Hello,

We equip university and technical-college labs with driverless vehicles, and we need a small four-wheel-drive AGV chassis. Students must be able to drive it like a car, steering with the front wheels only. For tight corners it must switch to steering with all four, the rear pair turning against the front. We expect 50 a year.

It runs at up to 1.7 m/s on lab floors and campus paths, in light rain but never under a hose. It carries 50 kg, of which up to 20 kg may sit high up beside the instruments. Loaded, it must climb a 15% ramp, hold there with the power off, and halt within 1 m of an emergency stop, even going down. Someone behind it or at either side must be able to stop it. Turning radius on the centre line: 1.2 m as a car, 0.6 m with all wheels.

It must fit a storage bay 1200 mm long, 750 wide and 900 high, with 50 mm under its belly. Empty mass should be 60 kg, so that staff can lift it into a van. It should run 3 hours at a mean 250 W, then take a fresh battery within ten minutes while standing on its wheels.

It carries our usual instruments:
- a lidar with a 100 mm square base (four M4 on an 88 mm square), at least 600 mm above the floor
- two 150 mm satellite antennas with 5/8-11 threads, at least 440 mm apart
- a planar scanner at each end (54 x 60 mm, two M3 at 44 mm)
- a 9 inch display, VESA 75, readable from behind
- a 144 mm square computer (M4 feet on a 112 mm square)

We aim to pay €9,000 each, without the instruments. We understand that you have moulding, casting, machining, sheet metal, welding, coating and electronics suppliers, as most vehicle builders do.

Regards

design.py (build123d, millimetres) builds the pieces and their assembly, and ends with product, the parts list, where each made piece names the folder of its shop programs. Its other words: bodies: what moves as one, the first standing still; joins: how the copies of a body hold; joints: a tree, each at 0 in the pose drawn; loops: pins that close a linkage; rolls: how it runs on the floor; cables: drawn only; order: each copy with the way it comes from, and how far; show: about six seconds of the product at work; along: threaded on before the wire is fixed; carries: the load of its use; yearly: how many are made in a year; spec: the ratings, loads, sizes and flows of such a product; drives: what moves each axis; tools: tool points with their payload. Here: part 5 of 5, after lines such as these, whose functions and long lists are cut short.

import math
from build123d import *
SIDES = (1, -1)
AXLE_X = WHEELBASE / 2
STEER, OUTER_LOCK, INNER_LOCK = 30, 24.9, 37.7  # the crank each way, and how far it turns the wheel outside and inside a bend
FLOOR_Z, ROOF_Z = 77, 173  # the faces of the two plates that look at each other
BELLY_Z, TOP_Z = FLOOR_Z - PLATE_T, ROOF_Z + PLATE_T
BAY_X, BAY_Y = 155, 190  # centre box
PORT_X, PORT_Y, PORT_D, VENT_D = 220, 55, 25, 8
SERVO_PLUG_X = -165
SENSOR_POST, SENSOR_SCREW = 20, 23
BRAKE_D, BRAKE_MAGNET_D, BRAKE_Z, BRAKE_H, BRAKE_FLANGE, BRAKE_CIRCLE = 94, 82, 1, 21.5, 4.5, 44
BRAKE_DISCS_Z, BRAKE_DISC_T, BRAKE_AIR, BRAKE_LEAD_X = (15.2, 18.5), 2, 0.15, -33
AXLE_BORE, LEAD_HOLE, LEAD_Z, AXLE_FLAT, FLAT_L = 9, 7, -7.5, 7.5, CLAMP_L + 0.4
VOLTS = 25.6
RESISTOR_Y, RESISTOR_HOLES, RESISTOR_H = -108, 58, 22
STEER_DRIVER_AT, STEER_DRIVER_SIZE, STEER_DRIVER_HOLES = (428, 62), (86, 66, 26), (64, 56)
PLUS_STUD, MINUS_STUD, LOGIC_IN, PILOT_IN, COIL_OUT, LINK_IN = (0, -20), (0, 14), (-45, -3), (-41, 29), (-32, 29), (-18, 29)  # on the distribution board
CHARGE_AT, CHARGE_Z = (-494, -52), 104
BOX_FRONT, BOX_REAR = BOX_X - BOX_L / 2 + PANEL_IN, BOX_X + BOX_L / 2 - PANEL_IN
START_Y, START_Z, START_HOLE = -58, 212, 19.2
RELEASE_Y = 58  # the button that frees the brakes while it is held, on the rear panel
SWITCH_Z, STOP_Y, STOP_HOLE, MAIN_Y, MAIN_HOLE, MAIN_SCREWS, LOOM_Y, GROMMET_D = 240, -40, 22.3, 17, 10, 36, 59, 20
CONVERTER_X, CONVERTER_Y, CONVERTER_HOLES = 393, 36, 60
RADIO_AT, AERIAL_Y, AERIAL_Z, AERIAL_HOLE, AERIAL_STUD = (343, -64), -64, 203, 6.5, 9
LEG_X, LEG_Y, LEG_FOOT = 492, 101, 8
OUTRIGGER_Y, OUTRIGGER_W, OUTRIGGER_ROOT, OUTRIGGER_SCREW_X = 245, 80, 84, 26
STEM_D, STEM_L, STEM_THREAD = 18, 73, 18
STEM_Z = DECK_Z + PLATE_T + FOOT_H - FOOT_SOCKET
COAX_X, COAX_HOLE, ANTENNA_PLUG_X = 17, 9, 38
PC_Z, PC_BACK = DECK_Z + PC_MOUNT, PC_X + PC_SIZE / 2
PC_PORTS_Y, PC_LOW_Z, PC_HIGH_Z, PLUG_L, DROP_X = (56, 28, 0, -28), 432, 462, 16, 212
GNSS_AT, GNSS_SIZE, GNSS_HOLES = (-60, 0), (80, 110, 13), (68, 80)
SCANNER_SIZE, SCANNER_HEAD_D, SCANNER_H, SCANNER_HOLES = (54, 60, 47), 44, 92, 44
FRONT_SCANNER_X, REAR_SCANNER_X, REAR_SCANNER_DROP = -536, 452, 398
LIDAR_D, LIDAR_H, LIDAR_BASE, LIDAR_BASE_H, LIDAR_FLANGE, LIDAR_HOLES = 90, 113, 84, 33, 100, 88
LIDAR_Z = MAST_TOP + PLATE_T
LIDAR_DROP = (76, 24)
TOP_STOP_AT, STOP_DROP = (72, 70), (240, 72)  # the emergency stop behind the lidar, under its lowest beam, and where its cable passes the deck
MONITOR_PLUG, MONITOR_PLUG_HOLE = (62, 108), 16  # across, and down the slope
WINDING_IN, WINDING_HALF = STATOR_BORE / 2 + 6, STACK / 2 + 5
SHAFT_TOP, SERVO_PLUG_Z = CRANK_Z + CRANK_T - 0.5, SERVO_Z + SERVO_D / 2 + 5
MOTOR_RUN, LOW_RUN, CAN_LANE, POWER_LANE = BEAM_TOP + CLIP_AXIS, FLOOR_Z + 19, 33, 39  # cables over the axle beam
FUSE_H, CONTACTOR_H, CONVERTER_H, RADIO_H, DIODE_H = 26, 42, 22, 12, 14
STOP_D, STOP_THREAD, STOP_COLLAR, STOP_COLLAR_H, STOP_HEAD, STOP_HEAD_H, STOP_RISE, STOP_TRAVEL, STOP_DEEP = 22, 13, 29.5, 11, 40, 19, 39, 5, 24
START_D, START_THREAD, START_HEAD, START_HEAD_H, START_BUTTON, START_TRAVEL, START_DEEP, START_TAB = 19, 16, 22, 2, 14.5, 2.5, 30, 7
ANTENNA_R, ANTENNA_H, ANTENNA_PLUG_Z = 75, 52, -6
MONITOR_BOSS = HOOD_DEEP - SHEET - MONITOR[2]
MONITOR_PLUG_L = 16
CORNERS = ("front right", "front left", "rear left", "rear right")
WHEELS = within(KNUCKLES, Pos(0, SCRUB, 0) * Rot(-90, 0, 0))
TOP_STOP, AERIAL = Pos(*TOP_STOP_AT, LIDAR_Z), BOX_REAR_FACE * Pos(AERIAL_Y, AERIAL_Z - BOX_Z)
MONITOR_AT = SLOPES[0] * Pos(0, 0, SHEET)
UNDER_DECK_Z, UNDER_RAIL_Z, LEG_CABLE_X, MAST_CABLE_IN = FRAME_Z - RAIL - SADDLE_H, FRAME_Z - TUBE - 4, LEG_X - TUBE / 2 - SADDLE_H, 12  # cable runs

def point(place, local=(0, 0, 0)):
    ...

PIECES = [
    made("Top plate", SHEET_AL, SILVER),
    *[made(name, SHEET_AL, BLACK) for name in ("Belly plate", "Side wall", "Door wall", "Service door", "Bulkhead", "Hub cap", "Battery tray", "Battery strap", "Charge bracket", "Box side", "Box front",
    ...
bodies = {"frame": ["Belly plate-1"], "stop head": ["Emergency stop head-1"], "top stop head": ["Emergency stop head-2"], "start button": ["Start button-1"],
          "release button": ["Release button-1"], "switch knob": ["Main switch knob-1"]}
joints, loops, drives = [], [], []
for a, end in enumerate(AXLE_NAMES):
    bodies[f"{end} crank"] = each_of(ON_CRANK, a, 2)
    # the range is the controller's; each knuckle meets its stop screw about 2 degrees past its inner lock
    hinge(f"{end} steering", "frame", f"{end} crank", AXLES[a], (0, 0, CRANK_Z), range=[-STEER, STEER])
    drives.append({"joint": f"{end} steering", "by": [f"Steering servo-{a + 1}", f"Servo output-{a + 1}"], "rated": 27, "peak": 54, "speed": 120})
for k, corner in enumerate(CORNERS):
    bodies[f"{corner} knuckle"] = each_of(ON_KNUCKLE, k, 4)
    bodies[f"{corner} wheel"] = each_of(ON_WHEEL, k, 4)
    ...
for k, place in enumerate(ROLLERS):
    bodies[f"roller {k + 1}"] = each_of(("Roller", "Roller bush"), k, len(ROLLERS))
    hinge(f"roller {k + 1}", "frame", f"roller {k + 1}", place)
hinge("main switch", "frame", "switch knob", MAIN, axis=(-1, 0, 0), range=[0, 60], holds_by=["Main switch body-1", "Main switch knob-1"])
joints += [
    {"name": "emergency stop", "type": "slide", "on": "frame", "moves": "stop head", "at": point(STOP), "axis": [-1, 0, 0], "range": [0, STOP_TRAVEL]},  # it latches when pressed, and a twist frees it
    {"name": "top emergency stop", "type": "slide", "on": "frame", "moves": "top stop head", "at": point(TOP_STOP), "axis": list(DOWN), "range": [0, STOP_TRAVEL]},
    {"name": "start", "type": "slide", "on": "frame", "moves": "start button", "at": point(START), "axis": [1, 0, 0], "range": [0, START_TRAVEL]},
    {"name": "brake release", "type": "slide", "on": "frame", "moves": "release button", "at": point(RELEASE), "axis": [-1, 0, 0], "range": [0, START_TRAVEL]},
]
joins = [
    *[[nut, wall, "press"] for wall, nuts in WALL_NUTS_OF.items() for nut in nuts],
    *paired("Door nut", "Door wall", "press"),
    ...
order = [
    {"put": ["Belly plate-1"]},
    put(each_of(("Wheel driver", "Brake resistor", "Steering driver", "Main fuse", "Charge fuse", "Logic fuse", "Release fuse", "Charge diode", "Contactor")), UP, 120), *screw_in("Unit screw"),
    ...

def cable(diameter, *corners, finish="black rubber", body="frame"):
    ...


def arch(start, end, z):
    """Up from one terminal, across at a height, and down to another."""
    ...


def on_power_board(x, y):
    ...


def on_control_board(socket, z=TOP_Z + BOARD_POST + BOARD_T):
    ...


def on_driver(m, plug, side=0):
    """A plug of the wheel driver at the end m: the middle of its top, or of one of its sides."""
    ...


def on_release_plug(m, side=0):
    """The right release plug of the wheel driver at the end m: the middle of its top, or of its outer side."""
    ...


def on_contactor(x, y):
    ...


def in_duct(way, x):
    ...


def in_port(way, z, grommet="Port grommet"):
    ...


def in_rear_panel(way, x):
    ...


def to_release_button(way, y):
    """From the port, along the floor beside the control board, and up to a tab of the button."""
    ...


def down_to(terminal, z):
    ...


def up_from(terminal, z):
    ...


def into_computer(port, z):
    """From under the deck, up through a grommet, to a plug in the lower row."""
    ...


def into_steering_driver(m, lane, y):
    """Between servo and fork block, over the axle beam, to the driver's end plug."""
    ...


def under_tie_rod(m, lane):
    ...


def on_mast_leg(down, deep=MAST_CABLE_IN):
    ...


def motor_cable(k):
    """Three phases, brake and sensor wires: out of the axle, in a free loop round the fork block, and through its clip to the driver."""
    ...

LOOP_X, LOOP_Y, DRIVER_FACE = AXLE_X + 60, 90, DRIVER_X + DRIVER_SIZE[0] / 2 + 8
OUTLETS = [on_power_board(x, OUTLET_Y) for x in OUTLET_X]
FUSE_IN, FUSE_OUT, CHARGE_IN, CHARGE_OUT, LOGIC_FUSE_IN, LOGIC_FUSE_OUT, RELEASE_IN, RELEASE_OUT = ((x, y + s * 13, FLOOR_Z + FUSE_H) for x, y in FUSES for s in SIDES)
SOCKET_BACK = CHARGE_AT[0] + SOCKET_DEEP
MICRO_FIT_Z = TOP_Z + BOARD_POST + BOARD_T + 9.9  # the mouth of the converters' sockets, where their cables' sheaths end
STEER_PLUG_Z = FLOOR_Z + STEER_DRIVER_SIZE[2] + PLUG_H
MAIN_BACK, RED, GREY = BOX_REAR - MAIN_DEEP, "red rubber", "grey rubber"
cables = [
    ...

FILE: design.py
    cable(3, *up_from(on_power_board(*PILOT_IN), 115), (10, 172, 115), (-138, 172, 128), in_duct("pilot", -138), in_duct("pilot", -172), (-172, 110, 160), (-205, 20, 160), (-205, -14, 150),
          *under_tie_rod(-1, -CAN_LANE), (-435, -CAN_LANE, LOW_RUN), (-462, CHARGE_AT[1] + 4, CHARGE_Z), (SOCKET_BACK, CHARGE_AT[1] + 4, CHARGE_Z), finish=GREY),
    cable(2.5, *arch((FUSE_IN[0], FUSE_IN[1] + 6, FUSE_IN[2]), RELEASE_IN, 114), finish=RED),
    cable(2.5, *up_from(RELEASE_OUT, 112), (RELEASE_OUT[0], *in_duct("release feed", BAY_X)[1:]), in_duct("release feed", PORT_X), in_port("release feed", 158),
          *to_release_button("release feed", RELEASE_Y + 4.75), finish=RED),
    cable(2.5, on_release_plug(1), *to_release_button("release", RELEASE_Y - 4.75), finish=RED),
    cable(2.5, on_release_plug(1, 1), *[in_duct("release", on_release_plug(m)[0]) for m in SIDES], on_release_plug(-1, 1), finish=RED),
    cable(9, *up_from(OUTLETS[2], 125), (22, 104, 125), (-110, 104, 121), in_duct("wheels", -135), in_duct("wheels", on_driver(-1, "power")[0]), on_driver(-1, "power", 1)),
    cable(9, *up_from(OUTLETS[3], 121), in_duct("wheels", 125), in_duct("wheels", on_driver(1, "power")[0]), on_driver(1, "power", 1)),
    *[cable(6, *up_from(OUTLETS[k], z), *lane, in_duct("upper left", m * 178), *under_tie_rod(m, POWER_LANE), *into_steering_driver(m, POWER_LANE, 52))
      for m, k, z, lane in ((-1, 1, 134, [(5, 99, 134), (-118, 99, 132), in_duct("upper left", -140)]), (1, 4, 137, [in_duct("upper left", OUTLETS[4][0])]))],
    *[cable(5, on_driver(m, "resistor", -1), *down_to((on_driver(m, "resistor")[0], RESISTOR_Y + 12, FLOOR_Z + RESISTOR_H), on_driver(m, "resistor", -1)[2]), finish="white rubber") for m in SIDES],
    cable(6, *up_from(OUTLETS[0], 151), (112, 114, 151), in_duct("upper right", 140), in_duct("upper right", 185), in_port("logic", 137), in_port("logic", 262),
          (345, MAIN_Y - 10, 262), (380, MAIN_Y - 10, 252), (MAIN_BACK, MAIN_Y - 10, 252)),
    cable(6, (MAIN_BACK, MAIN_Y - 10, 230), (330, MAIN_Y - 10, 230), *down_to(on_control_board("supply"), 230)),
    cable(5, *up_from(on_control_board("link"), 240), in_port("link", 240), in_port("link", 128), in_duct("link", 190), in_duct("link", 130), (122, 162, 128), *down_to(on_power_board(*LINK_IN), 128)),
    cable(3, *up_from(on_contactor(1, -1), 130), (-12, 152, 128), *down_to(on_power_board(*COIL_OUT), 128), finish=RED),
    cable(4, (BOX_REAR - STOP_DEEP, STOP_Y + 5, SWITCH_Z), *down_to(on_control_board("stop"), SWITCH_Z)),
    cable(4, point(TOP_STOP, (0, 0, -STOP_DEEP)), (*TOP_STOP_AT, 638), on_mast_leg(34, 21), on_mast_leg(250, 21), (*STOP_DROP, 425), (*STOP_DROP, UNDER_DECK_Z), (LEG_CABLE_X, LEG_Y - 9, UNDER_RAIL_Z),
          (LEG_CABLE_X, LEG_Y - 9, 290), in_rear_panel("stop", 455), in_rear_panel("stop", 385), (358, 32, 247), *down_to(on_control_board("top stop"), 208)),
    cable(2, *up_from((RADIO_AT[0] + 12, RADIO_AT[1], TOP_Z + RADIO_H), AERIAL_Z), (BOX_REAR - AERIAL_STUD, AERIAL_Y, AERIAL_Z)),
    cable(3, (BOX_FRONT + START_DEEP + START_TAB, START_Y, START_Z), (245, START_Y, START_Z), *down_to(on_control_board("start"), START_Z)),
    cable(3, *arch((RADIO_AT[0] - 12, RADIO_AT[1], TOP_Z + RADIO_H), on_control_board("radio"), 206)),
    *[cable(5, *arch((CONVERTER_X - 16, s * CONVERTER_Y, TOP_Z + CONVERTER_H), on_control_board(socket, MICRO_FIT_Z), 217)) for s, socket in ((-1, "converter 19"), (1, "converter 12"))],
    cable(4, *up_from(on_control_board("can rear"), 206), in_port("can", 206), in_port("can", 150), *down_to(on_driver(1, "can"), 150), finish=GREY),
    cable(4, *up_from(on_control_board("can drives"), 204), *[in_port("can", z, "Left port grommet") for z in (204, 150)], (172, -10, 140), in_duct("can", 172), in_duct("can", -172),
          (-172, 40, 122), (-180, 0, 142), *down_to(on_driver(-1, "can"), 142), finish=GREY),
    *[cable(4, (m * DRIVER_FACE, CAN_LANE, LOW_RUN), *into_steering_driver(m, CAN_LANE, 44), finish=GREY) for m in SIDES],
    *[motor_cable(k) for k in range(4)],
    *[cable(3.2, *[point(wheel, (x, -1.2, z)) for x, z in ((0, LEAD_Z), (-28, LEAD_Z), (-38, -14.5), (-WINDING_IN, -14.5))], finish="yellow rubber", body=f"{corner} knuckle") for wheel, corner in zip(WHEELS, CORNERS)],
    *[cable(2.2, *[point(wheel, p) for p in ((0, 1.4, LEAD_Z - 0.9), (-32, 1.4, LEAD_Z - 0.9), (-22, 24, -9.8))], finish=GREY, body=f"{corner} knuckle") for wheel, corner in zip(WHEELS, CORNERS)],
    *[cable(1.8, *[point(wheel, (x, 1.1, z)) for x, z in ((0, LEAD_Z + 1.4), (BRAKE_LEAD_X, LEAD_Z + 1.4), (BRAKE_LEAD_X, BRAKE_Z))], finish=RED, body=f"{corner} knuckle") for wheel, corner in zip(WHEELS, CORNERS)],
    *[cable(6, (m * (AXLE_X - SERVO_PLUG_X - 10), 0, SERVO_PLUG_Z), (m * 436, 0, SERVO_PLUG_Z), *down_to((m * STEER_DRIVER_AT[0], STEER_DRIVER_AT[1], STEER_PLUG_Z), SERVO_PLUG_Z), finish="orange rubber") for m in SIDES],
    *[cable(4, (m * (AXLE_X + SENSOR_SCREW + 6), 0, 167), (m * 385, 0, 167), *down_to((m * (STEER_DRIVER_AT[0] - 25), STEER_DRIVER_AT[1], STEER_PLUG_Z), 160), finish=GREY) for m in SIDES],
    cable(9, *up_from(on_control_board("loom"), 237.5), in_rear_panel("loom", 385), in_rear_panel("loom", 459), (LEG_CABLE_X, LEG_Y, 266), (LEG_CABLE_X, LEG_Y, 355), (380, PC_PORTS_Y[0], 355), *into_computer(0, 355)),
    cable(5, (REAR_SCANNER_X - SCANNER_SIZE[0] / 2, 0, 412), (REAR_SCANNER_DROP, 0, 412), (REAR_SCANNER_DROP, 0, UNDER_DECK_Z), (330, PC_PORTS_Y[1], UNDER_DECK_Z), *into_computer(1, UNDER_DECK_Z)),
    cable(5, (FRONT_SCANNER_X + SCANNER_SIZE[0] / 2, 0, 260), (-LEG_CABLE_X, 0, 260), (-LEG_CABLE_X, LEG_Y, 260), (-LEG_CABLE_X, LEG_Y, UNDER_RAIL_Z), (-380, PC_PORTS_Y[2], UNDER_DECK_Z), *into_computer(2, UNDER_DECK_Z)),
    cable(5, (GNSS_AT[0] + GNSS_SIZE[0] / 2, PC_PORTS_Y[3], 381), (10, PC_PORTS_Y[3], 381), (50, PC_PORTS_Y[3], UNDER_DECK_Z), *into_computer(3, UNDER_DECK_Z)),
    *[cable(3, *up_from((ANTENNA_PLUG_X, s * OUTRIGGER_Y, STEM_Z + STEM_L + ANTENNA_PLUG_Z), 474), (0, s * (OUTRIGGER_Y - COAX_X), 458), (0, s * (OUTRIGGER_Y - COAX_X), 378), (-20, s * 135, UNDER_RAIL_Z),
            (GNSS_AT[0], s * 88, UNDER_RAIL_Z), (GNSS_AT[0], s * 72, 381), (GNSS_AT[0], s * GNSS_SIZE[1] / 2, 381), finish="white rubber") for s in SIDES],
    cable(6, (LIDAR_BASE / 2, LIDAR_DROP[1], LIDAR_Z + 23), (*LIDAR_DROP, LIDAR_Z + 23), (*LIDAR_DROP, 654), on_mast_leg(30), on_mast_leg(180),
          (222, PC_PORTS_Y[1], PC_HIGH_Z), (PC_BACK + PLUG_L, PC_PORTS_Y[1], PC_HIGH_Z)),
    cable(6, *[point(MONITOR_AT, (MONITOR_PLUG[0], -MONITOR_PLUG[1], MONITOR_BOSS - MONITOR_PLUG_L - out)) for out in (0, 22)], (216, PC_PORTS_Y[0], PC_HIGH_Z), (PC_BACK + PLUG_L, PC_PORTS_Y[0], PC_HIGH_Z)),
]

product = {
    "name": "4WD dual-mode steering AGV chassis",
    "yearly": 50,
    "pieces": {name: entry for piece in PIECES for name, entry in piece.items()},
    "bodies": bodies,
    "joins": joins,
    "joints": joints,
    "loops": loops,
    "drives": drives,
    "rolls": {"along": [-1, 0, 0], "wheels": [[f"{corner} wheel", f"Tyre-{k + 1}"] for k, corner in enumerate(CORNERS)]},
    "tools": [{"on": "Top plate-1", "at": [0, 0, TOP_Z], "payload_kg": 50}],
    "carries": [{"on": ["Top plate-1"], "newtons": 490}, {"on": ["Deck-1"], "newtons": 200}],
    "cables": cables,
    "order": order,
    "show": [
        {"move": {"main switch": 60}, "seconds": 0.3},
        {"move": {"roll": 350}, "seconds": 1.2},
        {"move": {"front steering": STEER}, "seconds": 0.7},
        {"move": {"front steering": -STEER}, "seconds": 0.9},
        {"move": {"rear steering": STEER}, "seconds": 0.7},
        {"move": {"front steering": STEER, "rear steering": -STEER}, "seconds": 0.9},
        {"move": {"front steering": 0, "rear steering": 0}, "seconds": 0.7},
        {"move": {"roll": 0}, "seconds": 1.2},
    ],
    "spec": {"grams": 60000, "volts": VOLTS, "watts": 250, "run_hours": 3},
}
